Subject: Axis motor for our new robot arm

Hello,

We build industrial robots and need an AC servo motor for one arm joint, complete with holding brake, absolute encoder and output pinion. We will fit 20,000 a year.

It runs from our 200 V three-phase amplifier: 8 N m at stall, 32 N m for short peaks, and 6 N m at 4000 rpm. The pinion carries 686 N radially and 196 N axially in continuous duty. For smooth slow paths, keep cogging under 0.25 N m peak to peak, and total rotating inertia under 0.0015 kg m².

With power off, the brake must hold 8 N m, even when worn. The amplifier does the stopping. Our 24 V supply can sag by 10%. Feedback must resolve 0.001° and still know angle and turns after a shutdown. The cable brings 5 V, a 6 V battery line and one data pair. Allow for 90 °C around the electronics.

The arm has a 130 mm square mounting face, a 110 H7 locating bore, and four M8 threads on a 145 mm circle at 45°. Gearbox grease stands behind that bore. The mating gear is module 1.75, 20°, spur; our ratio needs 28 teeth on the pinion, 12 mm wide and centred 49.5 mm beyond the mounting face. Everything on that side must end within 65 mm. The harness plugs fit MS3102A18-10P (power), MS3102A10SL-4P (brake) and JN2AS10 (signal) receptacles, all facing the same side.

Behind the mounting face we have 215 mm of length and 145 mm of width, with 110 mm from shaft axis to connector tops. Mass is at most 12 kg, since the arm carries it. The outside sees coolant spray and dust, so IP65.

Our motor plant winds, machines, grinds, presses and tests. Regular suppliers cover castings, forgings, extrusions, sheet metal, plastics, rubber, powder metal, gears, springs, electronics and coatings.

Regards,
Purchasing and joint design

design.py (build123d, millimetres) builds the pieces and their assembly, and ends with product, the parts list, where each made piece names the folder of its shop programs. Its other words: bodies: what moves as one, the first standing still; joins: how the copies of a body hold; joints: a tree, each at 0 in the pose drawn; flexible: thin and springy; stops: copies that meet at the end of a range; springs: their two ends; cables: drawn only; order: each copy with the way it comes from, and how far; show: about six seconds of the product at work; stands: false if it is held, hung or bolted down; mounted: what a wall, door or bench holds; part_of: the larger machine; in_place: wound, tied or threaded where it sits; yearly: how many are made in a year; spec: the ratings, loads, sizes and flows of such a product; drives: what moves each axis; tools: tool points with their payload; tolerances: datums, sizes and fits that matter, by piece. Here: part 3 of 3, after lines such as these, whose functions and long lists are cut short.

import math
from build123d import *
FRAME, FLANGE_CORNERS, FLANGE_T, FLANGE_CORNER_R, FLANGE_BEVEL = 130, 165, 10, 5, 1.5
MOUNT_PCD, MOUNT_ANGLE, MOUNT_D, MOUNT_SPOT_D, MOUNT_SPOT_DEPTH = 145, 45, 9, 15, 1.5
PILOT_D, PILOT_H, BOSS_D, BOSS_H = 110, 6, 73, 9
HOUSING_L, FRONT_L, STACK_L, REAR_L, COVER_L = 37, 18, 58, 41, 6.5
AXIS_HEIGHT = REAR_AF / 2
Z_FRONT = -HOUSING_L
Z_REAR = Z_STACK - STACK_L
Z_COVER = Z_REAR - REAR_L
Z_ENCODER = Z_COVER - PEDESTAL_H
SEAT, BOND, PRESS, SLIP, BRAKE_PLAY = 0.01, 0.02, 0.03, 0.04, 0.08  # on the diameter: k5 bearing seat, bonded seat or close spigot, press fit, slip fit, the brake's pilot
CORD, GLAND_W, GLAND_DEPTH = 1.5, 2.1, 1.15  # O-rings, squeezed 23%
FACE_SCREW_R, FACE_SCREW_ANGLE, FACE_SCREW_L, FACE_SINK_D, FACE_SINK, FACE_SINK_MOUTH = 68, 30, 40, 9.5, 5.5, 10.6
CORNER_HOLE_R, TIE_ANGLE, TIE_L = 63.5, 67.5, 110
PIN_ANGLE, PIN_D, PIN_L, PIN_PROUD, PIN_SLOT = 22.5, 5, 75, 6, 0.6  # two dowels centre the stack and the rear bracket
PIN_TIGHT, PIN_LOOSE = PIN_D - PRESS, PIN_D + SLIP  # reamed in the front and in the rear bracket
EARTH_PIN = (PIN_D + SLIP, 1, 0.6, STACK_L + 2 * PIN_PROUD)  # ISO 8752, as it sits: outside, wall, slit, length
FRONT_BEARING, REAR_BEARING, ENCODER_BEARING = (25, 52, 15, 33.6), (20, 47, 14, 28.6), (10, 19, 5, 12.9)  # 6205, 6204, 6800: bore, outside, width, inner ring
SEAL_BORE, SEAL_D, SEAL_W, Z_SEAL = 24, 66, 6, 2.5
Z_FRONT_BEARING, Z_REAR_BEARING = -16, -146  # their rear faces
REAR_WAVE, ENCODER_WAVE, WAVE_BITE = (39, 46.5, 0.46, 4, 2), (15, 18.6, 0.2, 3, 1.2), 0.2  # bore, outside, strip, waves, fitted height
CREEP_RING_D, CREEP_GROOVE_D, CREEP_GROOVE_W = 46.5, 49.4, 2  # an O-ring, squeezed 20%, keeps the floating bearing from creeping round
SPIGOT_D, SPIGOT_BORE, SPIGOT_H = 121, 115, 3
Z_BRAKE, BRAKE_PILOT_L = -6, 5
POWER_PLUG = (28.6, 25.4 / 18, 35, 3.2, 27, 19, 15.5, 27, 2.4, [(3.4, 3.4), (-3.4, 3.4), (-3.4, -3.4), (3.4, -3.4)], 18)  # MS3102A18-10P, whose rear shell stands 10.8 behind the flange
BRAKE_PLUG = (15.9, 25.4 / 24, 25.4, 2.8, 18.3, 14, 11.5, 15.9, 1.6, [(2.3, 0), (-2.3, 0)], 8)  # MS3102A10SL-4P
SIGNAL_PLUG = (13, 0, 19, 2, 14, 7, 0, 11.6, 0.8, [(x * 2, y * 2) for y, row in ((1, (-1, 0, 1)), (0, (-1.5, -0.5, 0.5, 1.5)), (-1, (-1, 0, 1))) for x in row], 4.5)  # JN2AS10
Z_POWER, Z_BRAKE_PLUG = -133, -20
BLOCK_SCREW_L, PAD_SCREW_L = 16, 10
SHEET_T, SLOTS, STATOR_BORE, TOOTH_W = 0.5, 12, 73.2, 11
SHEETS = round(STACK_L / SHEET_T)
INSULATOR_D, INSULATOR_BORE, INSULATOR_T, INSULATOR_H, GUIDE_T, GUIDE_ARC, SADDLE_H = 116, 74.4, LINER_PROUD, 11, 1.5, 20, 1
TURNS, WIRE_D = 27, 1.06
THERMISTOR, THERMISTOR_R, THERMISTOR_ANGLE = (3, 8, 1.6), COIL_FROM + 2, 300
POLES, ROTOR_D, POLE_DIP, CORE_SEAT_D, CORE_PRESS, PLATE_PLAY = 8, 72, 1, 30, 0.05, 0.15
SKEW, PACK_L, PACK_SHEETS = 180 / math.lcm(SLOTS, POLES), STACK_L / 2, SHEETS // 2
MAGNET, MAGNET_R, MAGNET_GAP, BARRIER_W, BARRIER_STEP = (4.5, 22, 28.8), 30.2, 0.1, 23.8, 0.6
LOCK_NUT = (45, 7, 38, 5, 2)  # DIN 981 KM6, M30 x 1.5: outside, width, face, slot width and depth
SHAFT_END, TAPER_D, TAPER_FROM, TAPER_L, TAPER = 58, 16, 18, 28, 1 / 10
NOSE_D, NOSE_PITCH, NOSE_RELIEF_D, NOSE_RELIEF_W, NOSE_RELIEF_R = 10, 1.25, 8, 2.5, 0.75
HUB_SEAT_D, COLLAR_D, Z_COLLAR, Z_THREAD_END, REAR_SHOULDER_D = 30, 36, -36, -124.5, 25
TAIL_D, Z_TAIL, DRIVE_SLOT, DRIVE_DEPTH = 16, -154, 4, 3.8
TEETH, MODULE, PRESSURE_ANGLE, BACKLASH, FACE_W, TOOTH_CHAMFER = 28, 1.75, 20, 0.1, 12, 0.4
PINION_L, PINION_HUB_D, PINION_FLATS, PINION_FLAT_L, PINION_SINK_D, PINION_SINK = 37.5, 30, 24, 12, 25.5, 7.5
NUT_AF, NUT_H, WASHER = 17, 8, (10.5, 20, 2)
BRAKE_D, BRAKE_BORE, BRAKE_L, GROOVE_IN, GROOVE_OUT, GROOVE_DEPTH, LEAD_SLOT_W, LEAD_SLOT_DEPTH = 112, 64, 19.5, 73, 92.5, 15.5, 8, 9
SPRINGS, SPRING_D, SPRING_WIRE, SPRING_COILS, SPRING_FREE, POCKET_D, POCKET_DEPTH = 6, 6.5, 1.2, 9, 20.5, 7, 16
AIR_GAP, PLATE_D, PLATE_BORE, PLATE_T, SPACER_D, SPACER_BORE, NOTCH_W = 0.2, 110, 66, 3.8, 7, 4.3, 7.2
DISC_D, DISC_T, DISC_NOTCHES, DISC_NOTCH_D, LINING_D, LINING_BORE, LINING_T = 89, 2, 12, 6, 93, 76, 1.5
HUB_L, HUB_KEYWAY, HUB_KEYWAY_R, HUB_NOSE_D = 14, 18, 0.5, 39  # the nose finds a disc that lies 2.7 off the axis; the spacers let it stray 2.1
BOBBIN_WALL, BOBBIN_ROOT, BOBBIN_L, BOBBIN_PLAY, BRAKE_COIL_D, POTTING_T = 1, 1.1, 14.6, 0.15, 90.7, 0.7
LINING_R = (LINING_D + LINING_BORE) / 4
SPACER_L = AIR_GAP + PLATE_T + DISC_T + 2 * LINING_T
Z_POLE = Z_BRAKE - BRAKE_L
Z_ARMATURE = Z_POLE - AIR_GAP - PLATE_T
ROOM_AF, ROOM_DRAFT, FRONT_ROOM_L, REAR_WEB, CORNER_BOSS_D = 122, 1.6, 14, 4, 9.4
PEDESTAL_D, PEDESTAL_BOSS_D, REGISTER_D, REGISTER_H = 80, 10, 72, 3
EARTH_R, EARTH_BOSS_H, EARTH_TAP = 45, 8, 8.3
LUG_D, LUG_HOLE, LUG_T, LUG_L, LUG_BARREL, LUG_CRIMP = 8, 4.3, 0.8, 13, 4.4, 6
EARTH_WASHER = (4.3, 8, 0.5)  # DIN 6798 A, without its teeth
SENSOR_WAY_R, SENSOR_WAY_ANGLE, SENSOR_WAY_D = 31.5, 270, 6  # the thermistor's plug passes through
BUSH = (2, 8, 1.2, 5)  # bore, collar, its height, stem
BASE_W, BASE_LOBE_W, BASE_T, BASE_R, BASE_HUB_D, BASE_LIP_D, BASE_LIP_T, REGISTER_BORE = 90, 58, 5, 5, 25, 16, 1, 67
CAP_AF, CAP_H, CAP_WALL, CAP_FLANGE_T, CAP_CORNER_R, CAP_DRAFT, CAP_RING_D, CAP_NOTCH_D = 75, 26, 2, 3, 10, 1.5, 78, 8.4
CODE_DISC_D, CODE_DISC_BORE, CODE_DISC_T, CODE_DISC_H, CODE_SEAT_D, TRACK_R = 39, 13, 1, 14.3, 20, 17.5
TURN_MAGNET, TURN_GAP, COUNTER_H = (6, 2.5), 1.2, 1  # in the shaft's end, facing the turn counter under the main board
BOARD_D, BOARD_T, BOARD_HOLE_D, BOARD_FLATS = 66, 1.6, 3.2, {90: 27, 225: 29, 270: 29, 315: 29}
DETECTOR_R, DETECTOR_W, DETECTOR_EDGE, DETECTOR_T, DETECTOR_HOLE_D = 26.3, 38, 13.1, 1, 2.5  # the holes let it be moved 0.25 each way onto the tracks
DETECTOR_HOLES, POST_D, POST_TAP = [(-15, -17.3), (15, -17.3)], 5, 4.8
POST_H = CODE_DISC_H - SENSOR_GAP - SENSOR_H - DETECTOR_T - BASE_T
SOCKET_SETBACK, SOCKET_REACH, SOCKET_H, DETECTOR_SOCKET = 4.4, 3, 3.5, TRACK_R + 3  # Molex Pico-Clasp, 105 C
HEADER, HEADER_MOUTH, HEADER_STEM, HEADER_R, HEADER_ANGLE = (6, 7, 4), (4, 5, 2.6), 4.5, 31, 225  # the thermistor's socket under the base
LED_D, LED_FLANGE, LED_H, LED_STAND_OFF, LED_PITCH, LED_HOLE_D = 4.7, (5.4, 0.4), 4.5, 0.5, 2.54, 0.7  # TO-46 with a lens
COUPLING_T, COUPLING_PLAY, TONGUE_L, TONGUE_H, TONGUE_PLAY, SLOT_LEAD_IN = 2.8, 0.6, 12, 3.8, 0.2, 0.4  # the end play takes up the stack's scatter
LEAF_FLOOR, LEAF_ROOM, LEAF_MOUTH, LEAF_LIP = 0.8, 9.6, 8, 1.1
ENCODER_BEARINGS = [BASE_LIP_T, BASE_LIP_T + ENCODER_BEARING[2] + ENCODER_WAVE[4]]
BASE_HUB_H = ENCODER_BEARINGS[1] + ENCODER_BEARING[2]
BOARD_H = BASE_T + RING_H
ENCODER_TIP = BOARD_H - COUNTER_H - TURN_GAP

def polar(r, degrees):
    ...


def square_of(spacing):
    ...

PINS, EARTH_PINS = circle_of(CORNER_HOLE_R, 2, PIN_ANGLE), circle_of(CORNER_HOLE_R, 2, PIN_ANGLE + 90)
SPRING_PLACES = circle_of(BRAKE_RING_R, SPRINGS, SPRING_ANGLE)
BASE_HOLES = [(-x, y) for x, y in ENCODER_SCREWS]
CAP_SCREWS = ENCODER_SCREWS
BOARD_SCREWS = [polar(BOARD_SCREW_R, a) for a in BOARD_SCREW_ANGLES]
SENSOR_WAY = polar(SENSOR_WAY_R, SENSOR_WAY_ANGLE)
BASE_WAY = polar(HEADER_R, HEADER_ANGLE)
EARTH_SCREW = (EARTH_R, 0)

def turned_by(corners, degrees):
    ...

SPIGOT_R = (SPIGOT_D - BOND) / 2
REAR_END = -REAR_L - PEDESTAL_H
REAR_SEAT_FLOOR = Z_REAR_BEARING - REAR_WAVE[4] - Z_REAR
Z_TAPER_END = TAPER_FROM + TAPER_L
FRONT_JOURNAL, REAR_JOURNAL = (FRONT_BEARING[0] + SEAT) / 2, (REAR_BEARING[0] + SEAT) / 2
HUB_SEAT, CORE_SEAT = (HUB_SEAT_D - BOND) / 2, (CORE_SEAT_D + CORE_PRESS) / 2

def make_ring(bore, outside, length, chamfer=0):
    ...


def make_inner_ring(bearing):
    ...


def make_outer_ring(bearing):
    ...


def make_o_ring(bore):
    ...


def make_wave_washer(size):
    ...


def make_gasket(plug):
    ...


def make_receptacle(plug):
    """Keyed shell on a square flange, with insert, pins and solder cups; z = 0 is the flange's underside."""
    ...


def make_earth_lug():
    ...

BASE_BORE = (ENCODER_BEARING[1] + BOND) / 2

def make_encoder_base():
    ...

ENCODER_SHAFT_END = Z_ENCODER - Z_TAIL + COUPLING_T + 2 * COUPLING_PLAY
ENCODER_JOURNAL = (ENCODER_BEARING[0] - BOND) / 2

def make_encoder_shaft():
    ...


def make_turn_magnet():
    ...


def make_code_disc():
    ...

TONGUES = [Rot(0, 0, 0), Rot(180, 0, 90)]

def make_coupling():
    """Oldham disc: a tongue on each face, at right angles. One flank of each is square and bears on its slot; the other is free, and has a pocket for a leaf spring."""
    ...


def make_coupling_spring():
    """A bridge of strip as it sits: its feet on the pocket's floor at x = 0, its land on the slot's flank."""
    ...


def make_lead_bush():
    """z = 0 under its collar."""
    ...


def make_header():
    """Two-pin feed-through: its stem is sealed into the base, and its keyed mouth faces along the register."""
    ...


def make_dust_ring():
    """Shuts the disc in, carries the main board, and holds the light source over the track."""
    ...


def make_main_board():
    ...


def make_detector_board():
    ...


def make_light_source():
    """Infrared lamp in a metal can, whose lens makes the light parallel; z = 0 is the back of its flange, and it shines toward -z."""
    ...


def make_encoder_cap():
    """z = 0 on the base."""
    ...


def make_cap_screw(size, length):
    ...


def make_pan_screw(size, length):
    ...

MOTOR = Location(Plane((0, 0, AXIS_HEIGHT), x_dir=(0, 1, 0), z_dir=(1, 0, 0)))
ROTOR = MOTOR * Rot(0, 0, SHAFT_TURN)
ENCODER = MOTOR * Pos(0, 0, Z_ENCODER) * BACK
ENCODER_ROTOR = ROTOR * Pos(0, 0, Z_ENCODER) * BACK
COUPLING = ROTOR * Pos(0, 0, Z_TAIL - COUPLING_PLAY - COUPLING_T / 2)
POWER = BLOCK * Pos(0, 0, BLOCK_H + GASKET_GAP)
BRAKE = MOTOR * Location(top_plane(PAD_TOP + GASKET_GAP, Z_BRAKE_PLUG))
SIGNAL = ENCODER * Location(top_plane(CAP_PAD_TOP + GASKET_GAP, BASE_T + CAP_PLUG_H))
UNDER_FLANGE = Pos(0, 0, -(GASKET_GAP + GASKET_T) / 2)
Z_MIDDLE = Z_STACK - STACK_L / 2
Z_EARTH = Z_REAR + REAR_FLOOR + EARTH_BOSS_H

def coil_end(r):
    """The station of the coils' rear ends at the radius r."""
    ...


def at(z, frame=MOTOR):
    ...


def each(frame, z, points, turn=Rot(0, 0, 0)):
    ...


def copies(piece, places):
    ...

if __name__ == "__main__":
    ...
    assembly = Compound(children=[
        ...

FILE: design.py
        MOTOR * Pos(*EARTH_SCREW, Z_EARTH) * Rot(0, 0, 180) * make_earth_lug(),  # Earth lug-1
        MOTOR * Pos(*EARTH_SCREW, Z_EARTH + LUG_T) * make_ring(*EARTH_WASHER),  # Earth washer-1
        MOTOR * Pos(*EARTH_SCREW, Z_EARTH + LUG_T + EARTH_WASHER[2]) * make_pan_screw(4, 8),  # Earth screw-1

        COUPLING * make_coupling(),  # Encoder coupling-1
        *copies(make_coupling_spring(), [COUPLING * side * Pos(0, 0, COUPLING_T / 2 + LEAF_FLOOR) for side in TONGUES]),  # Coupling spring
        at(Z_ENCODER + GLAND_DEPTH / 2) * make_o_ring(REGISTER_D),  # Encoder O-ring-1
        ENCODER * make_encoder_base(),  # Encoder base-1
        *copies(make_cap_screw(4, 12), each(ENCODER, BASE_T, BASE_HOLES)),  # Encoder screw
        MOTOR * Pos(*SENSOR_WAY, Z_COVER) * make_lead_bush(),  # Lead bush-1
        ENCODER * Pos(*BASE_WAY, 0) * Rot(0, 0, HEADER_ANGLE) * make_header(),  # Thermistor socket-1
        *copies(make_inner_ring(ENCODER_BEARING), [at(z, ENCODER) for z in ENCODER_BEARINGS]),  # Encoder bearing inner ring
        *copies(make_outer_ring(ENCODER_BEARING), [at(z, ENCODER) for z in ENCODER_BEARINGS]),  # Encoder bearing outer ring
        at(BASE_LIP_T + ENCODER_BEARING[2] - WAVE_BITE / 2, ENCODER) * make_wave_washer(ENCODER_WAVE),  # Encoder wave washer-1
        ENCODER_ROTOR * make_encoder_shaft(),  # Encoder shaft-1
        at(CODE_DISC_H, ENCODER) * make_code_disc(),  # Encoder code disc-1
        at(ENCODER_TIP, ENCODER) * make_turn_magnet(),  # Encoder magnet-1
        at(BASE_T + POST_H, ENCODER) * make_detector_board(),  # Detector board-1
        *copies(make_pan_screw(2, 5), each(ENCODER, BASE_T + POST_H + DETECTOR_T, DETECTOR_HOLES)),  # Detector screw
        at(BASE_T, ENCODER) * make_dust_ring(),  # Dust ring-1
        ENCODER * Pos(0, -TRACK_R, BOARD_H - LED_STAND_OFF) * make_light_source(),  # Light source-1
        at(BOARD_H, ENCODER) * make_main_board(),  # Encoder board-1
        *copies(make_pan_screw(3, 22), each(ENCODER, BOARD_H + BOARD_T, BOARD_SCREWS)),  # Board screw
        at(BASE_T - GLAND_DEPTH / 2, ENCODER) * make_o_ring(CAP_RING_D),  # Cap O-ring-1
        at(BASE_T, ENCODER) * make_encoder_cap(),  # Encoder cap-1
        *copies(make_pan_screw(3, 8), each(ENCODER, BASE_T + CAP_FLANGE_T, CAP_SCREWS)),  # Cap screw
        SIGNAL * UNDER_FLANGE * make_gasket(SIGNAL_PLUG),  # Signal gasket-1
        SIGNAL * make_receptacle(SIGNAL_PLUG),  # Signal receptacle-1
        *copies(make_pan_screw(2.2, 9.5), each(SIGNAL, SIGNAL_PLUG[3], square_of(SIGNAL_PLUG[4]))),  # Signal receptacle screw
    ])


# ---------------------------------------------------------------- wiring
LEAD_D, LINK_D, BRAKE_LEAD_D, SENSOR_LEAD_D, CORE_D = 2.8, 1.8, 1.3, 0.9, 0.6
LEAD_BEND, RIBBON_BEND, RIBBON_CORES, TAIL_ANGLE, COIL_STEP = 11, 4.5, 15, 3, 3 * 360 // SLOTS
Z_LINKS, PLUG_H = Z_REAR - INSULATOR_H - 2.5, BOARD_H + BOARD_T + SOCKET_H / 2
# colour, pin, station of the lead's loop, its first coil's angle, radius of its links
PHASES = [("black", 2, -130.5, 210, 51), ("red", 1, -134, 180, 47.8), ("white", 0, -137.5, 150, 44.5)]
STAR_COILS = sorted(phase[3] - COIL_STEP for phase in PHASES)
LOOP_IN, LOOP_OUT, PHASE_TURN, EARTH_TURN, EARTH_LOOP = 35, 56, 240, -45, (-130.5, -136)  # each lead runs out along the inner lane and back along the outer
SENSOR_LOOP_R, Z_SENSOR_LOOP, HARNESS_H, HARNESS_ANGLE = 29, Z_COVER - 5.2, BASE_T + CAP_H - CAP_WALL - 0.6, 315
BRAKE_LOOP_R, BRAKE_LOOP = 57.3, 22
SIGNAL_PINS = (3, 0, 4, 1, 8, 5, 2, 6)


def spot(frame, point, way):
    """A point of a cable and its heading there."""
    place = (frame * Pos(*point)).position
    heading = ((frame * Pos(*way)).position - frame.position).normalized()
    return ["frame", [round(v, 2) for v in place], [round(v, 3) for v in heading]]


def on_arc(r, angle, z, rise=0, way=1):
    return spot(MOTOR, (*polar(r, angle), z), (*polar(way, angle + 90), rise))


def wire(d, colour, *through):
    return {"d": d, "finish": f"{colour} plastic", "through": list(through)}


def cup(frame, plug, k):
    return spot(frame, (*plug[9][k], -plug[10]), (0, 0, -1))

def link(r, start, end):
    """A sleeved link from one coil over its neighbours to another."""
    lane = [on_arc(r, a, Z_LINKS) for a in range(start + 20, end - 19, 25)]
    return wire(LINK_D, "cream", on_arc(r, start + TAIL_ANGLE, coil_end(r), -0.6), *lane, on_arc(r, end - TAIL_ANGLE, coil_end(r), 0.6))


def service_loop(pin, way, turn, out, back):
    """From the power receptacle round the lead guard and through a hairpin: slack to lift the receptacle 60 mm for soldering. However it falls back, it meets only parts that stand still."""
    x, y = POWER_PLUG[9][pin]
    start, tip = round(90 + way * (math.degrees((LEAD_BEND - way * x) / LOOP_IN) + 6)), turn + way * math.degrees((LOOP_OUT - LOOP_IN) / (LOOP_OUT + LOOP_IN))
    return [cup(POWER, POWER_PLUG, pin), spot(MOTOR, (x, LOOP_IN + LEAD_BEND, (Z_POWER - y + out) / 2), (0, -1, 0)),
            *[on_arc(LOOP_IN, start + (turn - start) * k / 4, out, way=way) for k in range(5)],
            spot(MOTOR, (*polar((LOOP_IN + LOOP_OUT) / 2, tip), (out + back) / 2), (*polar(LOOP_OUT - LOOP_IN, tip), back - out)), on_arc(LOOP_OUT, turn, back, way=-way)]


def phase_lead(colour, pin, z, coil, lane):
    return wire(LEAD_D, colour, *service_loop(pin, 1, PHASE_TURN, z, z), *[on_arc(LOOP_OUT, a, z, way=-1) for a in range(PHASE_TURN - 20, coil + 15, -25)],
                spot(MOTOR, (*polar(lane, coil - TAIL_ANGLE), coil_end(lane)), (*polar(-0.6, coil + 90), 1)))


def earth_lead(pin):
    return wire(LEAD_D, "green", *service_loop(pin, -1, EARTH_TURN, *EARTH_LOOP), spot(MOTOR, (EARTH_R, -LUG_L, Z_EARTH + LUG_BARREL / 2), (0, 1, 0)))


def brake_lead(pin):
    """From the receptacle in a loop beside the magnet, which lets it be lifted for soldering, and down the slot to the coil."""
    side, out, back = math.copysign(1, BRAKE_PLUG[9][pin][0]), Z_BRAKE_PLUG + 5.6, Z_BRAKE_PLUG - 3.2
    lane = lambda angle, z, way, rise=0: spot(MOTOR, (*polar(BRAKE_LOOP_R, 90 - side * angle), z), (*polar(way, 90 - side * (angle + 90)), rise))
    return wire(BRAKE_LEAD_D, "yellow", cup(BRAKE, BRAKE_PLUG, pin), lane(8, Z_BRAKE_PLUG + 2, 1, 0.5), lane(BRAKE_LOOP, out, 1), lane(BRAKE_LOOP + 4.4, (out + back) / 2, 0, -1),
                lane(BRAKE_LOOP, back, -1), lane(6.5, back + 1, -1, 0.15), spot(MOTOR, (side, BRAKE_LOOP_R - 6, back + 2), (0, -1, 0.1)),
                spot(MOTOR, (side, BRAKE_COIL_D / 2, Z_BRAKE_PLUG), (0, -1, 0.1)))


def sensor_lead(side):
    """From the thermistor past the guard and through the bush, and once round the trough outside the coupling's wall to its socket: slack to thread it and to plug it in, in plain sight."""
    apart, socket = side / 2, 540 - HEADER_ANGLE
    way = polar(SENSOR_WAY_R + apart, SENSOR_WAY_ANGLE)
    return wire(SENSOR_LEAD_D, "blue", on_arc(THERMISTOR_R + apart, THERMISTOR_ANGLE - 5.4, coil_end(THERMISTOR_R) - THERMISTOR[2] / 2, -0.3, -1),
                on_arc(THERMISTOR_R + apart, THERMISTOR_ANGLE - 13, Z_LINKS, -1, -1), on_arc(SENSOR_WAY_R + 4 + apart, SENSOR_WAY_ANGLE + 5, Z_LINKS - 6, -1.5, -1),
                *[spot(MOTOR, (*way, z), (0, 0, -1)) for z in (Z_LINKS - 12, Z_COVER - BUSH[2])],
                *[on_arc(SENSOR_LOOP_R + apart, a, Z_SENSOR_LOOP, way=-1) for a in range(SENSOR_WAY_ANGLE - 15, socket - 340, -30)],
                spot(ENCODER, (*turned_by([(HEADER_R - 1 + apart, HEADER[1] / 2 - HEADER_MOUTH[1])], HEADER_ANGLE)[0], -HEADER[2] / 2), (*polar(1, HEADER_ANGLE + 90), 0)))


def header_lead(side):
    """From the thermistor's socket up to the encoder board."""
    angle = HEADER_ANGLE + side
    return wire(SENSOR_LEAD_D, "blue", *[spot(ENCODER, (*polar(HEADER_R, angle), z), (0, 0, 1)) for z in (BASE_T + 1, BOARD_H - 1)],
                spot(ENCODER, (*polar(BOARD_FLATS[HEADER_ANGLE] - SOCKET_REACH, angle), PLUG_H), (*polar(-1, HEADER_ANGLE), 0)))


def harness_core(x, pin):
    """From the signal receptacle right across the encoder board, and back into a socket on its far side: 80 mm, so that the cap can be held aside to plug it in."""
    across = lambda r, z, way, rise=0: spot(ENCODER, (*turned_by([(r, x)], HARNESS_ANGLE)[0], z), (*polar(way, HARNESS_ANGLE), rise))
    edge, far, bend = BOARD_FLATS[90], BOARD_FLATS[HARNESS_ANGLE], (HARNESS_H - PLUG_H) / 2
    return wire(CORE_D, "grey", cup(SIGNAL, SIGNAL_PLUG, pin), spot(ENCODER, (x, edge + 5, HARNESS_H - 3.2), (0, -0.2, 1)),
                *[spot(ENCODER, (x, y, HARNESS_H), (0, -1, 0)) for y in (edge + 1, 6)], across(6, HARNESS_H, 1), across(far, HARNESS_H, 1),
                across(far + bend, PLUG_H + bend, 0, -1), across(far, PLUG_H, -1), across(far - SOCKET_REACH, PLUG_H, -1))


def ribbon_core(x):
    """From under the detector, out through the dust ring's notch and up to the encoder board."""
    low, mouth = BASE_T + POST_H - SOCKET_H / 2, BOARD_FLATS[270] - 1
    return wire(CORE_D, "grey", spot(ENCODER, (x, -DETECTOR_SOCKET - 2, low), (0, -1, 0)), spot(ENCODER, (x, -mouth, low), (0, -1, 0)),
                *[spot(ENCODER, (x, -mouth - RIBBON_BEND, z), (0, 0, 1)) for z in (low + RIBBON_BEND, PLUG_H - RIBBON_BEND)], spot(ENCODER, (x, -mouth, PLUG_H), (0, 1, 0)))


def contacts(count):
    """Places along a socket of 1 mm pitch."""
    return [k - (count - 1) / 2 for k in range(count)]


# The amplifier, its 24 V supply, the battery and the stop circuit stand in the robot's cabinet; all cables end at the three receptacles.
#   Motor: 200 V three-phase from an 80 A amplifier behind the cabinet's breaker; 11 A at stall, and 50 A for a second at peak.
#     Power receptacle A, B, C, by 2.5 mm2 leads to three phases of four coils in star.
#   Earth: power receptacle D, by a 2.5 mm2 lead to a screw of its own in the rear bracket. Two spring pins, driven through the stack, press on the bare edge of every sheet and in both brackets.
#     The housing and the connector block are bolted on bare machined faces, and serrated washers bond both shells to their screws.
#   Brake: 24 V 1.25 A from the cabinet's fused brake relay, which carries the surge suppressor. Brake receptacle A, B, by 0.3 mm2 leads to the coil.
#   Encoder: 5 V 0.3 A from the amplifier, 6 V from the battery, an RS-485 pair and the shield. Signal receptacle to J1 of the encoder board.
#     On the battery only the Hall turn counter runs, at 25 uA standing and under 1 mA turning, and follows 12,000 rpm. Unplugged, it runs for half an hour
#     on the back-up capacitor. A low battery and a lost count are reported with the angle.
#   Detector and lamp: 5 V 35 mA from J2 of the encoder board, by a fifteen-way flat cable that brings the three tracks back to the interpolator as six pairs.
#   Thermistor: 3.3 V through 10 kilohm from J3 of the encoder board and the socket under the encoder. The board reports it with the angle; the amplifier cuts out at 130 C. It is doubly insulated from the coil.
#   Stop: the button drops the amplifier's contactor and the brake relay, and the springs set the brake.
# Links and leads are laced to the coils' ends, and the encoder's wires end in keyed Pico-Clasp plugs. Lacing and plugs aren't drawn
cables = [
    *[phase_lead(*phase) for phase in PHASES],
    *[link(lane, coil + k * COIL_STEP, coil + (k + 1) * COIL_STEP) for *_, coil, lane in PHASES for k in range(SLOTS // 3 - 1)],
    *[link(PHASES[-1][-1], start, end) for start, end in zip(STAR_COILS, STAR_COILS[1:])],
    earth_lead(3),
    brake_lead(0), brake_lead(1),
    sensor_lead(-1), sensor_lead(1), header_lead(-1), header_lead(1),
    *[harness_core(x, pin) for x, pin in zip(contacts(len(SIGNAL_PINS)), SIGNAL_PINS)],
    *[ribbon_core(x) for x in contacts(RIBBON_CORES)],
]


# ---------------------------------------------------------------- product
def names(piece, count):
    return [f"{piece}-{k + 1}" for k in range(count)]


def heading(frame, way):
    return spot(frame, (0, 0, 0), way)[2]


def put(what, way, travel):
    return {"put": [what] if isinstance(what, str) else what, "from": way, "travel": travel}


def made(folder, material, finish, **more):
    return {"folder": folder, "material": material, "finish": finish, **more}


def thread(d, pitch, start, end, male=False):
    return {"male": male, "d": d, "pitch": pitch, "from": list(start), "to": list(end)}


def fit(d, z, size, **more):
    return {"at": [d / 2, 0, z], "size": size, **more}


def pin_seat(place, z, d):
    return {"at": [*place, z], "d": d, "size": "H7", "position": 0.04}


def flanks(width, along, z, out, place):
    """Both flanks of a slot that runs along x or y, out from the axis."""
    return [{"at": [*((out, side * width / 2) if along == "x" else (side * width / 2, out)), z], "place": place} for side in (1, -1)]


FRONT, REAR, UP = [1, 0, 0], [-1, 0, 0], [0, 0, 1]
KEY_SIDE, MESH = heading(ROTOR, (0, 1, 0)), [TAPER_FROM + PINION_L - FACE_W / 2, 0, AXIS_HEIGHT]
STATOR_SHEETS, ROTOR_SHEETS = names("Stator lamination", SHEETS), names("Rotor lamination", SHEETS)
MAGNETS = names("Rotor magnet", 2 * POLES)
ROTOR_PACKS = [(ROTOR_SHEETS[:PACK_SHEETS], MAGNETS[:POLES]), (ROTOR_SHEETS[PACK_SHEETS:], MAGNETS[POLES:])]
BLACK, RED = "#17191a paint", "#e2382e plastic"

product = {
    "name": "AC servo motor with holding brake, absolute encoder and pinion, for a robot axis",
    "yearly": 20000,
    "pieces": {
        "Front housing": made("front_housing", "cast iron", "cast iron"),  # bare where it is machined, but painted black on its cast sides
        "Front bracket": made("front_bracket", "aluminium A380", BLACK, inside="aluminium"),
        "Rear bracket": made("rear_bracket", "aluminium A380", BLACK, inside="aluminium"),
        "Rear cover": made("rear_cover", "PBT-GF30", RED),
        "Face screw": {"bought": f"ISO4762 M5x{FACE_SCREW_L} thread lock", "finish": "blackened steel"},
        "Tie bolt": {"bought": f"ISO4762 M5x{TIE_L} thread lock", "finish": "blackened steel"},
        "Cover screw": {"bought": "ISO7045 M4x8 thread lock"},
        "Housing O-ring": {"bought": f"ORING {SPIGOT_D}x{CORD}", "material": "rubber NBR"},
        "Rating label": made("rating_label", "PET", "#e6d96a plastic"),
        "Stator lamination": made("stator_lamination", "electrical steel M400-50A", BLACK, inside="steel"),  # only the rim is painted, once, on the finished stack
        "Stack pin": {"bought": f"ISO2338 {PIN_D}x{PIN_L}"},
        "Earth pin": {"bought": f"slotted spring pin ISO 8752 {PIN_D} x {EARTH_PIN[3]}, 5.5 across when free", "material": "spring steel", "finish": "zinc steel", "grams": 6.5},
        "Slot liner": made("slot_liner", "PET", "white plastic", flexible=True),  # liners and wedges are polyester faced with aramid paper
        "Slot wedge": made("slot_wedge", "PET", "white plastic"),
        "Stator insulator": made("stator_insulator", "PBT-GF30 V0", "#26282a plastic"),
        # The coils are bought as wire and wound in place; the magnets come blank and are magnetised in the finished rotor.
        "Stator coil": {"bought": f"enamelled copper wire 2 x {WIRE_D} mm, class H, {TURNS} turns", "material": "copper", "finish": "copper", "grams": 75},
        "Thermistor": {"bought": "NTC thermistor 10k, 180 C, in a double insulating sleeve", "material": "resin", "finish": "blue plastic", "grams": 0.1},
        "Lead guard": made("lead_guard", "PBT-GF30 V0", "#26282a plastic"),
        "Shaft": made("shaft", "alloy steel 42CrMo4", "polished steel",  # from bar that is sold quenched and tempered, 30 HRC
                      threads=[thread(NOSE_D, NOSE_PITCH, (0, 0, SHAFT_END), (0, 0, Z_TAPER_END + NOSE_RELIEF_W), True)]),
        "Rotor lamination": made("rotor_lamination", "electrical steel M400-50A", "steel"),
        "Rotor magnet": {"bought": "NdFeB magnet N42UH {2} x {1} x {0}, nickel plated".format(*MAGNET), "material": "NdFeB", "finish": "nickel", "grams": 21.5},
        "Rotor end plate": made("rotor_end_plate", "aluminium 5052-H32", "aluminium"),
        "Rotor nut": {"bought": "lock nut DIN 981 KM6, M30 x 1.5, thread lock", "material": "steel", "finish": "blackened steel", "grams": 43,
                      "threads": [thread(CORE_SEAT_D, 1.5, (0, 0, 0), (0, 0, LOCK_NUT[1]))]},
        "Front bearing inner ring": {"bought": "BEARING 6205", "grams": 43},
        "Front bearing outer ring": {"bought": "BEARING 6205", "grams": 85},
        "Rear bearing inner ring": {"bought": "BEARING 6204", "grams": 35},
        "Rear bearing outer ring": {"bought": "BEARING 6204", "grams": 71},
        "Wave washer": {"bought": "wave washer {0} x {1} x {2} for a 47 mm bearing, 3.8 high free, 125 N at {4}".format(*REAR_WAVE), "material": "spring steel",
                        "finish": "blackened steel", "flexible": True, "grams": 1.8},
        "Bearing O-ring": {"bought": f"ORING {CREEP_RING_D}x{CORD}", "material": "rubber FKM"},
        "Circlip": {"bought": "circlip DIN 471 25 x 1.2", "material": "spring steel", "finish": "blackened steel", "flexible": True, "grams": 2},
        "Bearing retainer": made("bearing_retainer", "structural steel S355", "zinc steel"),
        "Retainer screw": {"bought": "ISO7045 M3x6 thread lock"},
        "Shaft seal": {"bought": "radial shaft seal 24 x 66 x 6 NBR", "material": "rubber NBR", "finish": "black rubber", "grams": 28},
        "Woodruff key": {"bought": "Woodruff key DIN 6888 5 x 6.5", "material": "steel C45", "finish": "steel", "grams": 3},
        "Pinion": made("pinion", "case-hardening steel 16MnCr5", "steel"),
        "Pinion washer": {"bought": "ISO7089 M10"},
        "Pinion nut": {"bought": "hexagon nut JIS B 1181 M10 x 1.25, thread lock", "material": "steel", "finish": "zinc steel", "grams": 11,
                       "threads": [thread(NOSE_D, NOSE_PITCH, (0, 0, 0), (0, 0, NUT_H))]},
        "Brake magnet body": made("brake_body", "mild steel S235", "zinc steel"),
        "Brake body screw": {"bought": "ISO4762 M4x16 thread lock"},
        "Brake bobbin": made("brake_bobbin", "PA6-GF30 V0", "#26282a plastic"),
        "Brake coil": {"bought": "enamelled copper wire 0.4 mm, 532 turns in 19 layers: brake coil 24 V 30 W, 8 N m", "material": "copper", "finish": "copper", "grams": 157},
        "Brake potting": {"bought": "epoxy potting resin", "material": "resin", "finish": "#3a2a1c plastic", "grams": 4},  # it also soaks the coil and grips its leads
        "Brake spring": made("brake_spring", "spring steel", "steel"),  # oil-tempered chrome-silicon wire, set hot, at 550 MPa
        "Brake armature": made("brake_armature", "mild steel S235", "steel"),
        "Brake disc": made("brake_disc", "steel C45", "steel"),
        "Brake lining": made("brake_lining", "bakelite", "#5a4632 plastic"),  # resin-bonded, asbestos-free friction compound, static friction 0.35 or more to 150 C
        "Brake spacer": made("brake_spacer", "sintered steel", "steel"),
        "Brake plate": made("brake_plate", "mild steel S235", "steel"),
        "Brake plate screw": {"bought": "ISO7380 M4x20 thread lock"},
        "Brake hub": made("brake_hub", "sintered steel", "steel"),
        "Hub key": {"bought": "parallel key DIN 6885 A 6 x 6 x 12", "material": "steel C45", "finish": "steel", "grams": 3},
        "Hub circlip": {"bought": "circlip DIN 471 30 x 1.5", "material": "spring steel", "finish": "blackened steel", "flexible": True, "grams": 3.3},
        "Connector block": made("connector_block", "aluminium A380", "#1c1e17 paint"),
        "Power gasket": {"bought": "flange gasket for MIL-DTL-5015 shell 18, 1 mm", "material": "rubber NBR", "finish": "black rubber", "grams": 0.8},
        "Power receptacle": {"bought": "receptacle MS3102A18-10P, 4 pins, 23 A 500 V, IP67", "material": "aluminium", "finish": "#202320 paint", "grams": 38},
        "Power receptacle screw": {"bought": f"ISO7045 M3x{BLOCK_SCREW_L} thread lock", "finish": "blackened steel"},
        "Brake gasket": {"bought": "flange gasket for MIL-DTL-5015 shell 10SL, 1 mm", "material": "rubber NBR", "finish": "black rubber", "grams": 0.5},
        "Brake receptacle": {"bought": "receptacle MS3102A10SL-4P, 2 pins, 13 A 500 V, IP67", "material": "aluminium", "finish": "#202326 paint", "grams": 13},
        "Brake receptacle screw": {"bought": f"ISO7045 M3x{PAD_SCREW_L} thread lock", "finish": "blackened steel"},
        "Receptacle washer": {"bought": "serrated lock washer DIN 6798 A 3.2, captive on its screw", "material": "spring steel", "finish": "blackened steel", "grams": 0.06},
        "Earth lug": {"bought": "crimp ring terminal 2.5 mm2 M4", "material": "copper", "finish": "tin", "grams": 1},
        "Earth washer": {"bought": "serrated lock washer DIN 6798 A 4.3", "material": "spring steel", "finish": "zinc steel", "grams": 0.15},
        "Earth screw": {"bought": "ISO7045 M4x8"},
        "Encoder coupling": made("encoder_coupling", "PPSU", "black plastic"),
        "Coupling spring": made("coupling_spring", "spring steel", "blackened steel", flexible=True),
        "Encoder O-ring": {"bought": f"ORING {REGISTER_D}x{CORD}", "material": "rubber NBR"},
        "Encoder base": made("encoder_base", "aluminium A380", "aluminium"),
        "Encoder screw": {"bought": "ISO4762 M4x12 thread lock"},
        "Lead bush": {"bought": "slit grommet with a collar, for a 6 mm hole, bore 2", "material": "silicone", "finish": "white rubber", "grams": 0.2},
        "Thermistor socket": {"bought": "sealed feed-through socket, 2 pins, keyed, 1 A, 125 C", "material": "PBT-GF30", "finish": "white plastic", "grams": 0.4},
        "Encoder bearing inner ring": {"bought": "BEARING 6800"},
        "Encoder bearing outer ring": {"bought": "BEARING 6800"},
        "Encoder wave washer": {"bought": "wave washer {0} x {1} x {2} for a 19 mm bearing, 2 high free, 15 N at {4}".format(*ENCODER_WAVE), "material": "spring steel",
                                "finish": "blackened steel", "flexible": True, "grams": 0.15},
        "Encoder shaft": made("encoder_shaft", "stainless steel 303", "stainless steel"),
        "Encoder code disc": {"bought": "glass code disc 39 x 13 x 1 for the iC-PN3924, chrome nonius tracks of 1024, 1023 and 992 lines", "material": "glass", "finish": "clear", "grams": 2.7},
        "Encoder magnet": {"bought": "NdFeB disc magnet N35SH {0} x {1}, magnetised across its diameter, 150 C".format(*TURN_MAGNET), "material": "NdFeB", "finish": "nickel", "grams": 0.5},
        "Detector board": made("detector_board", "FR4", "green plastic"),
        "Detector screw": {"bought": "ISO7045 M2x5 thread lock"},
        "Dust ring": made("dust_ring", "PBT-GF30", "black plastic"),
        "Light source": {"bought": "infrared encoder LED iC-TL85, TO-46 with collimating lens, 850 nm, 50 mA, 125 C", "material": "steel", "finish": "nickel", "grams": 0.3},
        "Encoder board": made("encoder_board", "FR4", "green plastic"),
        "Board screw": {"bought": "ISO7045 M3x22 thread lock"},
        "Cap O-ring": {"bought": f"ORING {CAP_RING_D}x{CORD}", "material": "rubber NBR"},
        "Encoder cap": made("encoder_cap", "PBT-GF30", RED),
        "Cap screw": {"bought": "ISO7045 M3x8 thread lock"},
        "Signal gasket": {"bought": "flange gasket for JN2 receptacle, 1 mm", "material": "rubber NBR", "finish": "black rubber", "grams": 0.3},
        "Signal receptacle": {"bought": "receptacle JN2AS10, 10 pins, 3 A, IP67", "material": "PBT-GF30", "finish": "black plastic", "grams": 5},
        "Signal receptacle screw": {"bought": "TAPPING 2.2x9.5"},
    },
    "bodies": {
        "frame": ["Front housing-1"],
        # The lined disc turns with the rotor, but also slides 0.1 on its spline when the brake lifts
        "rotor": ["Shaft-1", *ROTOR_SHEETS, *MAGNETS, *names("Rotor end plate", 2), "Rotor nut-1", "Front bearing inner ring-1", "Rear bearing inner ring-1",
                  "Circlip-1", "Woodruff key-1", "Pinion-1", "Pinion washer-1", "Pinion nut-1", "Brake hub-1", "Hub key-1", "Hub circlip-1", "Brake disc-1", "Brake lining-1",
                  "Encoder coupling-1", *names("Coupling spring", 2), "Encoder shaft-1", *names("Encoder bearing inner ring", 2), "Encoder code disc-1", "Encoder magnet-1"],
        "armature": ["Brake armature-1"],
    },
    "joins": [
        *[[a, b, "glue"] for sheets in (STATOR_SHEETS, *[pack for pack, _ in ROTOR_PACKS]) for a, b in zip(sheets, sheets[1:])],  # bonding varnish
        *[[pin, "Front bracket-1", "press"] for pin in names("Stack pin", 2)],  # to height, through a guide sleeve
        *[[pin, piece, "press"] for pin in names("Earth pin", 2) for piece in ("Front bracket-1", STATOR_SHEETS[SHEETS // 2], "Rear bracket-1")],  # in every sheet alike
        ["Connector block-1", "Rear bracket-1", "glue"],  # anaerobic flange sealant, which leaves metal on metal; the screws carry the load
        ["Front bracket-1", STATOR_SHEETS[0], "glue"], ["Rear bracket-1", STATOR_SHEETS[-1], "glue"],  # flange sealant, round the bolt holes too; the tie bolts carry the load
        *[[film, STATOR_SHEETS[SHEETS // 2], "glue"] for film in names("Slot liner", SLOTS) + ["Rating label-1"]],  # resin and the label's adhesive hold along the whole stack
        *[[wedge, liner, "glue"] for wedge, liner in zip(names("Slot wedge", SLOTS), names("Slot liner", SLOTS))],  # impregnating resin
        ["Stator insulator-1", STATOR_SHEETS[0], "glue"], ["Stator insulator-2", STATOR_SHEETS[-1], "glue"],
        *[[coil, "Stator insulator-1", "tie"] for coil in names("Stator coil", SLOTS)],  # wound round tooth, liners and both insulators
        ["Lead guard-1", "Stator insulator-2", "glue"],  # epoxy on all twelve guides; its sleeve is captive on the bearing's hub besides
        ["Thermistor-1", f"Stator coil-{THERMISTOR_ANGLE * SLOTS // 360 + 1}", "glue"],
        *[[magnet, sheets[PACK_SHEETS // 2], "glue"] for sheets, magnets in ROTOR_PACKS for magnet in magnets],  # epoxy, along the whole pocket
        *[[sheets[PACK_SHEETS // 2], "Shaft-1", "press"] for sheets, _ in ROTOR_PACKS],  # each pack is pressed on at 180 C, every sheet alike, and holds 200 N m at the loosest
        *[[piece, "Shaft-1", "press"] for piece in ("Front bearing inner ring-1", "Rear bearing inner ring-1", "Woodruff key-1")],
        ["Brake hub-1", "Shaft-1", "glue"],  # retaining compound fills the play of seat and key, and leaves the sintered hub without hoop stress
        ["Pinion-1", "Shaft-1", "press"],  # drawn size on size; the nut, at 25 N m, draws it up the taper
        ["Circlip-1", "Shaft-1", "snap"], ["Hub circlip-1", "Shaft-1", "snap"],
        ["Shaft seal-1", "Front housing-1", "press"],
        ["Brake coil-1", "Brake bobbin-1", "linked"], ["Brake bobbin-1", "Brake magnet body-1", "glue"], ["Brake potting-1", "Brake magnet body-1", "glue"],
        ["Brake lining-1", "Brake disc-1", "overmould"],
        *[[ring, "Encoder shaft-1", "glue"] for ring in names("Encoder bearing inner ring", 2)],  # all four rings are bonded while the wave washer holds the outer ones apart
        *[[ring, "Encoder base-1", "glue"] for ring in names("Encoder bearing outer ring", 2)],
        ["Encoder code disc-1", "Encoder shaft-1", "glue"], ["Encoder magnet-1", "Encoder shaft-1", "glue"],
        ["Light source-1", "Encoder board-1", "solder"],
        ["Lead bush-1", "Rear bracket-1", "press"], ["Thermistor socket-1", "Encoder base-1", "glue"],
    ],
    "joints": [
        {"name": "shaft", "type": "hinge", "on": "frame", "moves": "rotor", "at": [0, 0, AXIS_HEIGHT], "axis": FRONT},
        {"name": "brake", "type": "slide", "on": "frame", "moves": "armature", "at": [Z_ARMATURE, 0, AXIS_HEIGHT], "axis": FRONT, "range": [0, AIR_GAP]},
    ],
    "stops": [{"joint": "brake", "at": 0, "between": ["Brake armature-1", "Brake lining-1"]}, {"joint": "brake", "at": AIR_GAP, "between": ["Brake armature-1", "Brake magnet body-1"]}],
    "springs": [{"copy": f"Brake spring-{k + 1}", "from": ["frame", [Z_POLE + POCKET_DEPTH, x, y + AXIS_HEIGHT]], "to": ["armature", [Z_POLE - AIR_GAP, x, y + AXIS_HEIGHT]]}
                for k, (x, y) in enumerate(SPRING_PLACES)],
    "drives": [{"joint": "shaft", "by": ["Stator coil-1", "Rotor magnet-1"], "rated": 8, "peak": 32, "speed": 24000, "brake": True}],
    "tools": [{"on": "Pinion-1", "at": [TAPER_FROM + PINION_L, 0, AXIS_HEIGHT], "payload_kg": 70}],
    "cables": cables,
    "order": [
        {"group": "brake coil", "steps": [put("Brake bobbin-1", REAR, 20), {"put": ["Brake coil-1"], "in_place": "wound"}]},
        {"group": "brake magnet", "steps": [put("Brake magnet body-1", REAR, 20), put("@brake coil", REAR, 20), {"put": ["Brake potting-1"], "in_place": "poured"}]},
        {"group": "friction disc", "steps": [put("Brake disc-1", REAR, 10), put("Brake lining-1", REAR, 10)]},  # the lining is pressed round the core in its mould
        {"group": "front bracket", "steps": [put("Front bracket-1", REAR, 20), put(names("Stack pin", 2), REAR, 20), put("Housing O-ring-1", FRONT, 10)]},
        {"group": "brake housing", "steps": [
            put("Front housing-1", REAR, 60), put("@brake magnet", REAR, 40), put(names("Brake body screw", 3), REAR, 45), put(names("Brake spring", SPRINGS), REAR, 35),
            put("Brake armature-1", REAR, 20), put(names("Brake spacer", 3), REAR, 20),
            put("@friction disc", REAR, 20),  # on a centring mandrel, until the plate is screwed down and the springs hold it
            put("Brake plate-1", REAR, 20), put(names("Brake plate screw", 3), REAR, 30),
            put("Brake gasket-1", UP, 20), put("Brake receptacle-1", UP, 20), put(names("Receptacle washer", 8)[4:], UP, 20), put(names("Brake receptacle screw", 4), UP, 30),
            put("@front bracket", REAR, 30), put(names("Face screw", 4), FRONT, 55)]},
        *[{"group": f"rotor pack {k}", "steps": [*[put(sheet, REAR, 5) for sheet in sheets], put(magnets, REAR, 35)]} for k, (sheets, magnets) in enumerate(ROTOR_PACKS, 1)],
        # Everything that is pressed onto the shaft goes on in this group, while both of its ends are free for an anvil: no force passes through a bearing, the brake or the encoder.
        {"group": "drive end", "steps": [
            put("Shaft-1", REAR, 20), put("Rotor end plate-1", REAR, 105), put("@rotor pack 1", REAR, 105), put("@rotor pack 2", REAR, 75),
            put("Rotor end plate-2", REAR, 50), put("Rotor nut-1", REAR, 45),  # it holds the end plates; the packs' fit carries the torque
            put("Hub key-1", KEY_SIDE, 20), put("Brake hub-1", FRONT, 100), put("Hub circlip-1", FRONT, 85),  # the rotor is then balanced, and stood in the anvil on its rear bearing's shoulder
            put("@brake housing", FRONT, 125),  # on a guide; once the hub's nose is in the disc, 24 V lifts the brake, and the housing is turned until the teeth drop in
            put(["Front bearing inner ring-1", "Front bearing outer ring-1"], FRONT, 80), put("Circlip-1", FRONT, 65), put("Bearing retainer-1", FRONT, 65),
            put(names("Retainer screw", 4), FRONT, 70), put("Shaft seal-1", FRONT, 60),
            put("Woodruff key-1", KEY_SIDE, 15), put("Pinion-1", FRONT, 45), put("Pinion washer-1", FRONT, 15), put("Pinion nut-1", FRONT, 15),  # against a spanner on the pinion's flats
            put(["Rear bearing inner ring-1", "Rear bearing outer ring-1"], REAR, 30)]},  # with the shaft's nose on the anvil
        {"group": "stator", "steps": [
            *[put(sheet, REAR, 5) for sheet in STATOR_SHEETS], put(names("Earth pin", 2), REAR, 70),
            put(names("Slot liner", SLOTS), REAR, 65), put("Stator insulator-1", FRONT, 15), put("Stator insulator-2", REAR, 15),
            {"put": names("Stator coil", SLOTS), "in_place": "wound"}, put(names("Slot wedge", SLOTS), REAR, 75), put("Thermistor-1", REAR, 10), put("Lead guard-1", REAR, 15)]},
        put("@stator", REAR, 20),  # it stands on a ring anvil under the stack's rear face
        put("@drive end", FRONT, 115),  # on a guide, against the magnets' pull; a ring on the flange face presses it onto the earth pins, and then serves as the rear bracket's anvil
        {"group": "rear bracket", "steps": [put("Rear bracket-1", REAR, 20), put("Earth lug-1", FRONT, 35), put("Earth washer-1", FRONT, 35), put("Earth screw-1", FRONT, 45),
                                            put("Wave washer-1", FRONT, 40), put("Bearing O-ring-1", FRONT, 30)]},
        put("@rear bracket", REAR, 50),  # the leads are threaded through their holes while it is still 50 mm off, and are kept taut outside the guard as it closes
        put(names("Tie bolt", 4), REAR, 120), put("Lead bush-1", REAR, 15),
        put("Connector block-1", UP, 20), put("Power gasket-1", UP, 20), put("Power receptacle-1", UP, 40),
        put(names("Receptacle washer", 4), UP, 25), put(names("Power receptacle screw", 4), UP, 40),
        put("Rear cover-1", REAR, 15), put(names("Cover screw", 4), REAR, 20),
        {"group": "coupling", "steps": [put("Encoder coupling-1", REAR, 10), put("Coupling spring-1", FRONT, 10), put("Coupling spring-2", REAR, 10)]},
        put("@coupling", REAR, 15),  # packed with molybdenum grease, which also keeps the springs in until the slots shut their pockets

        {"group": "encoder", "steps": [
            put("Encoder base-1", REAR, 20), put("Thermistor socket-1", FRONT, 15),
            put(["Encoder bearing inner ring-1", "Encoder bearing outer ring-1"], REAR, 15), put("Encoder wave washer-1", REAR, 15),
            put(["Encoder bearing inner ring-2", "Encoder bearing outer ring-2"], REAR, 15), put("Detector board-1", REAR, 10), put("Encoder shaft-1", REAR, 25), put("Encoder code disc-1", REAR, 10),
            put("Encoder magnet-1", REAR, 10),
            put(names("Detector screw", 2), REAR, 15),  # they lie outside the disc, and are tightened once the detector is set on live signals under a test lamp
            put("Dust ring-1", REAR, 20),
            {"group": "main board", "steps": [put("Encoder board-1", REAR, 10), put("Light source-1", FRONT, 10)]},
            put("@main board", REAR, 15), put(names("Board screw", 4), REAR, 35), put("Encoder O-ring-1", FRONT, 10)]},
        put("@encoder", REAR, 20), put(names("Encoder screw", 4), REAR, 40),  # its zero is then stored, with the rotor locked by direct current
        {"group": "cap", "steps": [put("Encoder cap-1", REAR, 20), put("Signal gasket-1", UP, 10), put("Signal receptacle-1", UP, 15), put(names("Signal receptacle screw", 4), UP, 20)]},
        put("Cap O-ring-1", REAR, 25), put("@cap", REAR, 30), put(names("Cap screw", 4), REAR, 35),
        put("Rating label-1", UP, 10),
    ],
    "show": [{"move": {"brake": AIR_GAP}, "seconds": 0.4}, {"move": {"shaft": 720}, "seconds": 2.4}, {"move": {"shaft": 180}, "seconds": 1.8},
             {"move": {"shaft": 360}, "seconds": 1}, {"move": {"brake": 0}, "seconds": 0.4}],
    "tolerances": {
        "Front housing": {"general": "ISO 2768-mK", "datums": [[FRAME / 2 - 4, 0, 0], [PILOT_D / 2, 0, PILOT_H / 2]], "features": [
            fit(PILOT_D, PILOT_H / 2, "h7"), fit(FRONT_BEARING[1], Z_FRONT_BEARING + 5, "H7", position=0.04, ra=0.8), fit(SEAL_D, Z_SEAL + 3, "H8", ra=1.6),
            fit(SPIGOT_D, Z_FRONT + 2, "H7", position=0.05), fit(BRAKE_D, Z_BRAKE - 2, "H7", position=0.05)]},
        "Front bracket": {"general": "ISO 2768-mK", "datums": [[FRAME / 2 - 1.5, 0, FRONT_L], [SPIGOT_R, 0, FRONT_L + 1]],
                          "features": [fit(2 * SPIGOT_R, FRONT_L + 1, "h7"), *[pin_seat(place, 5, PIN_TIGHT) for place in PINS]]},
        "Rear bracket": {"general": "ISO 2768-mK", "datums": [[ROOM_AF / 2 + 2, 0, 0], [REAR_BEARING[1] / 2, 0, REAR_SEAT_FLOOR + 5]],
                         "features": [fit(REAR_BEARING[1], REAR_SEAT_FLOOR + 5, "H6", ra=0.8), fit(REGISTER_D, REAR_END + 3, "H7", position=0.05),
                                      pin_seat(PINS[0], -4, PIN_LOOSE), *[{"at": [*p, -4], "place": 0.02} for p in turned_by([(-CORNER_HOLE_R, side * PIN_LOOSE / 2) for side in (1, -1)], PIN_ANGLE)]]},
        "Shaft": {"general": "ISO 2768-mK", "datums": [[FRONT_JOURNAL, 0, Z_FRONT_BEARING + 8], [REAR_JOURNAL, 0, Z_REAR_BEARING + 5]], "features": [
            fit(2 * FRONT_JOURNAL, Z_FRONT_BEARING + 8, "js5", ra=0.4), fit(2 * REAR_JOURNAL, Z_REAR_BEARING + 5, "js5", position=0.02, ra=0.4),
            fit(SEAL_BORE, Z_SEAL + 3, "h7", position=0.02, ra=0.4), fit(2 * HUB_SEAT, Z_COLLAR + 3, "h6"), fit(2 * CORE_SEAT, Z_MIDDLE, "js5", position=0.01, ra=0.8),
            *flanks(DRIVE_SLOT, "y", Z_TAIL + 2, 5, 0.02)]},
        "Rotor lamination": {"general": "ISO 2768-fH", "features": [fit(CORE_SEAT_D, SHEET_T / 2, [-0.033, 0.033])]},
        "Encoder base": {"general": "ISO 2768-fH", "datums": [[BASE_W / 2 - 3, 0, 0], [(REGISTER_D - SLIP) / 2, 0, -1]],
                         "features": [fit(REGISTER_D - SLIP, -1, "h7"), fit(2 * BASE_BORE, BASE_T, "H6", position=0.04)]},
        "Encoder shaft": {"general": "ISO 2768-fH", "datums": [[ENCODER_JOURNAL + 0.6, 0, BASE_HUB_H], [ENCODER_JOURNAL, 0, BASE_T]],
                          "features": [fit(2 * ENCODER_JOURNAL, BASE_T, "h6"), *flanks(DRIVE_SLOT, "x", ENCODER_SHAFT_END + 2, 3.5, 0.02)]},
        "Brake lining": {"general": "ISO 2768-mK", "datums": [[LINING_R, 0, -LINING_T]], "features": [{"at": [LINING_R, 0, DISC_T + LINING_T], "place": 0.015, "ra": 1.6}]},
        "Brake spacer": {"general": "ISO 2768-mK", "datums": [[(SPACER_D + SPACER_BORE) / 4, 0, 0]], "features": [{"at": [(SPACER_D + SPACER_BORE) / 4, 0, SPACER_L], "place": 0.008}]},
        "Brake armature": {"general": "ISO 2768-mK", "datums": [[LINING_R, 0, 0]], "features": [{"at": [LINING_R, 0, PLATE_T], "place": 0.008, "ra": 0.8}]},
        "Brake hub": {"general": "ISO 2768-mK", "features": [fit(HUB_SEAT_D, HUB_L / 2, "H6")]},
        "Brake magnet body": {"general": "ISO 2768-mK", "features": [fit(BRAKE_D - BRAKE_PLAY, BRAKE_L - 4, "h7")]},
    },
    "stands": False, "mounted": ["Front housing-1"], "part_of": "industrial robot",
    "spec": {"grams": 9850, "size": [250, FRAME, 162], "volts": 200, "watts": 2500, "ip": 65, "rpm": 4000, "ambient": 90,
             "mates": [["Front housing-1", f"PCD {MOUNT_PCD}"]],
             "loads": [{"on": "Pinion-1", "newtons": 686, "way": [0, 0, -1], "at": MESH}, {"on": "Pinion-1", "newtons": 196, "way": REAR, "at": MESH}, {"joint": "shaft", "newton_metres": 32}]},
}
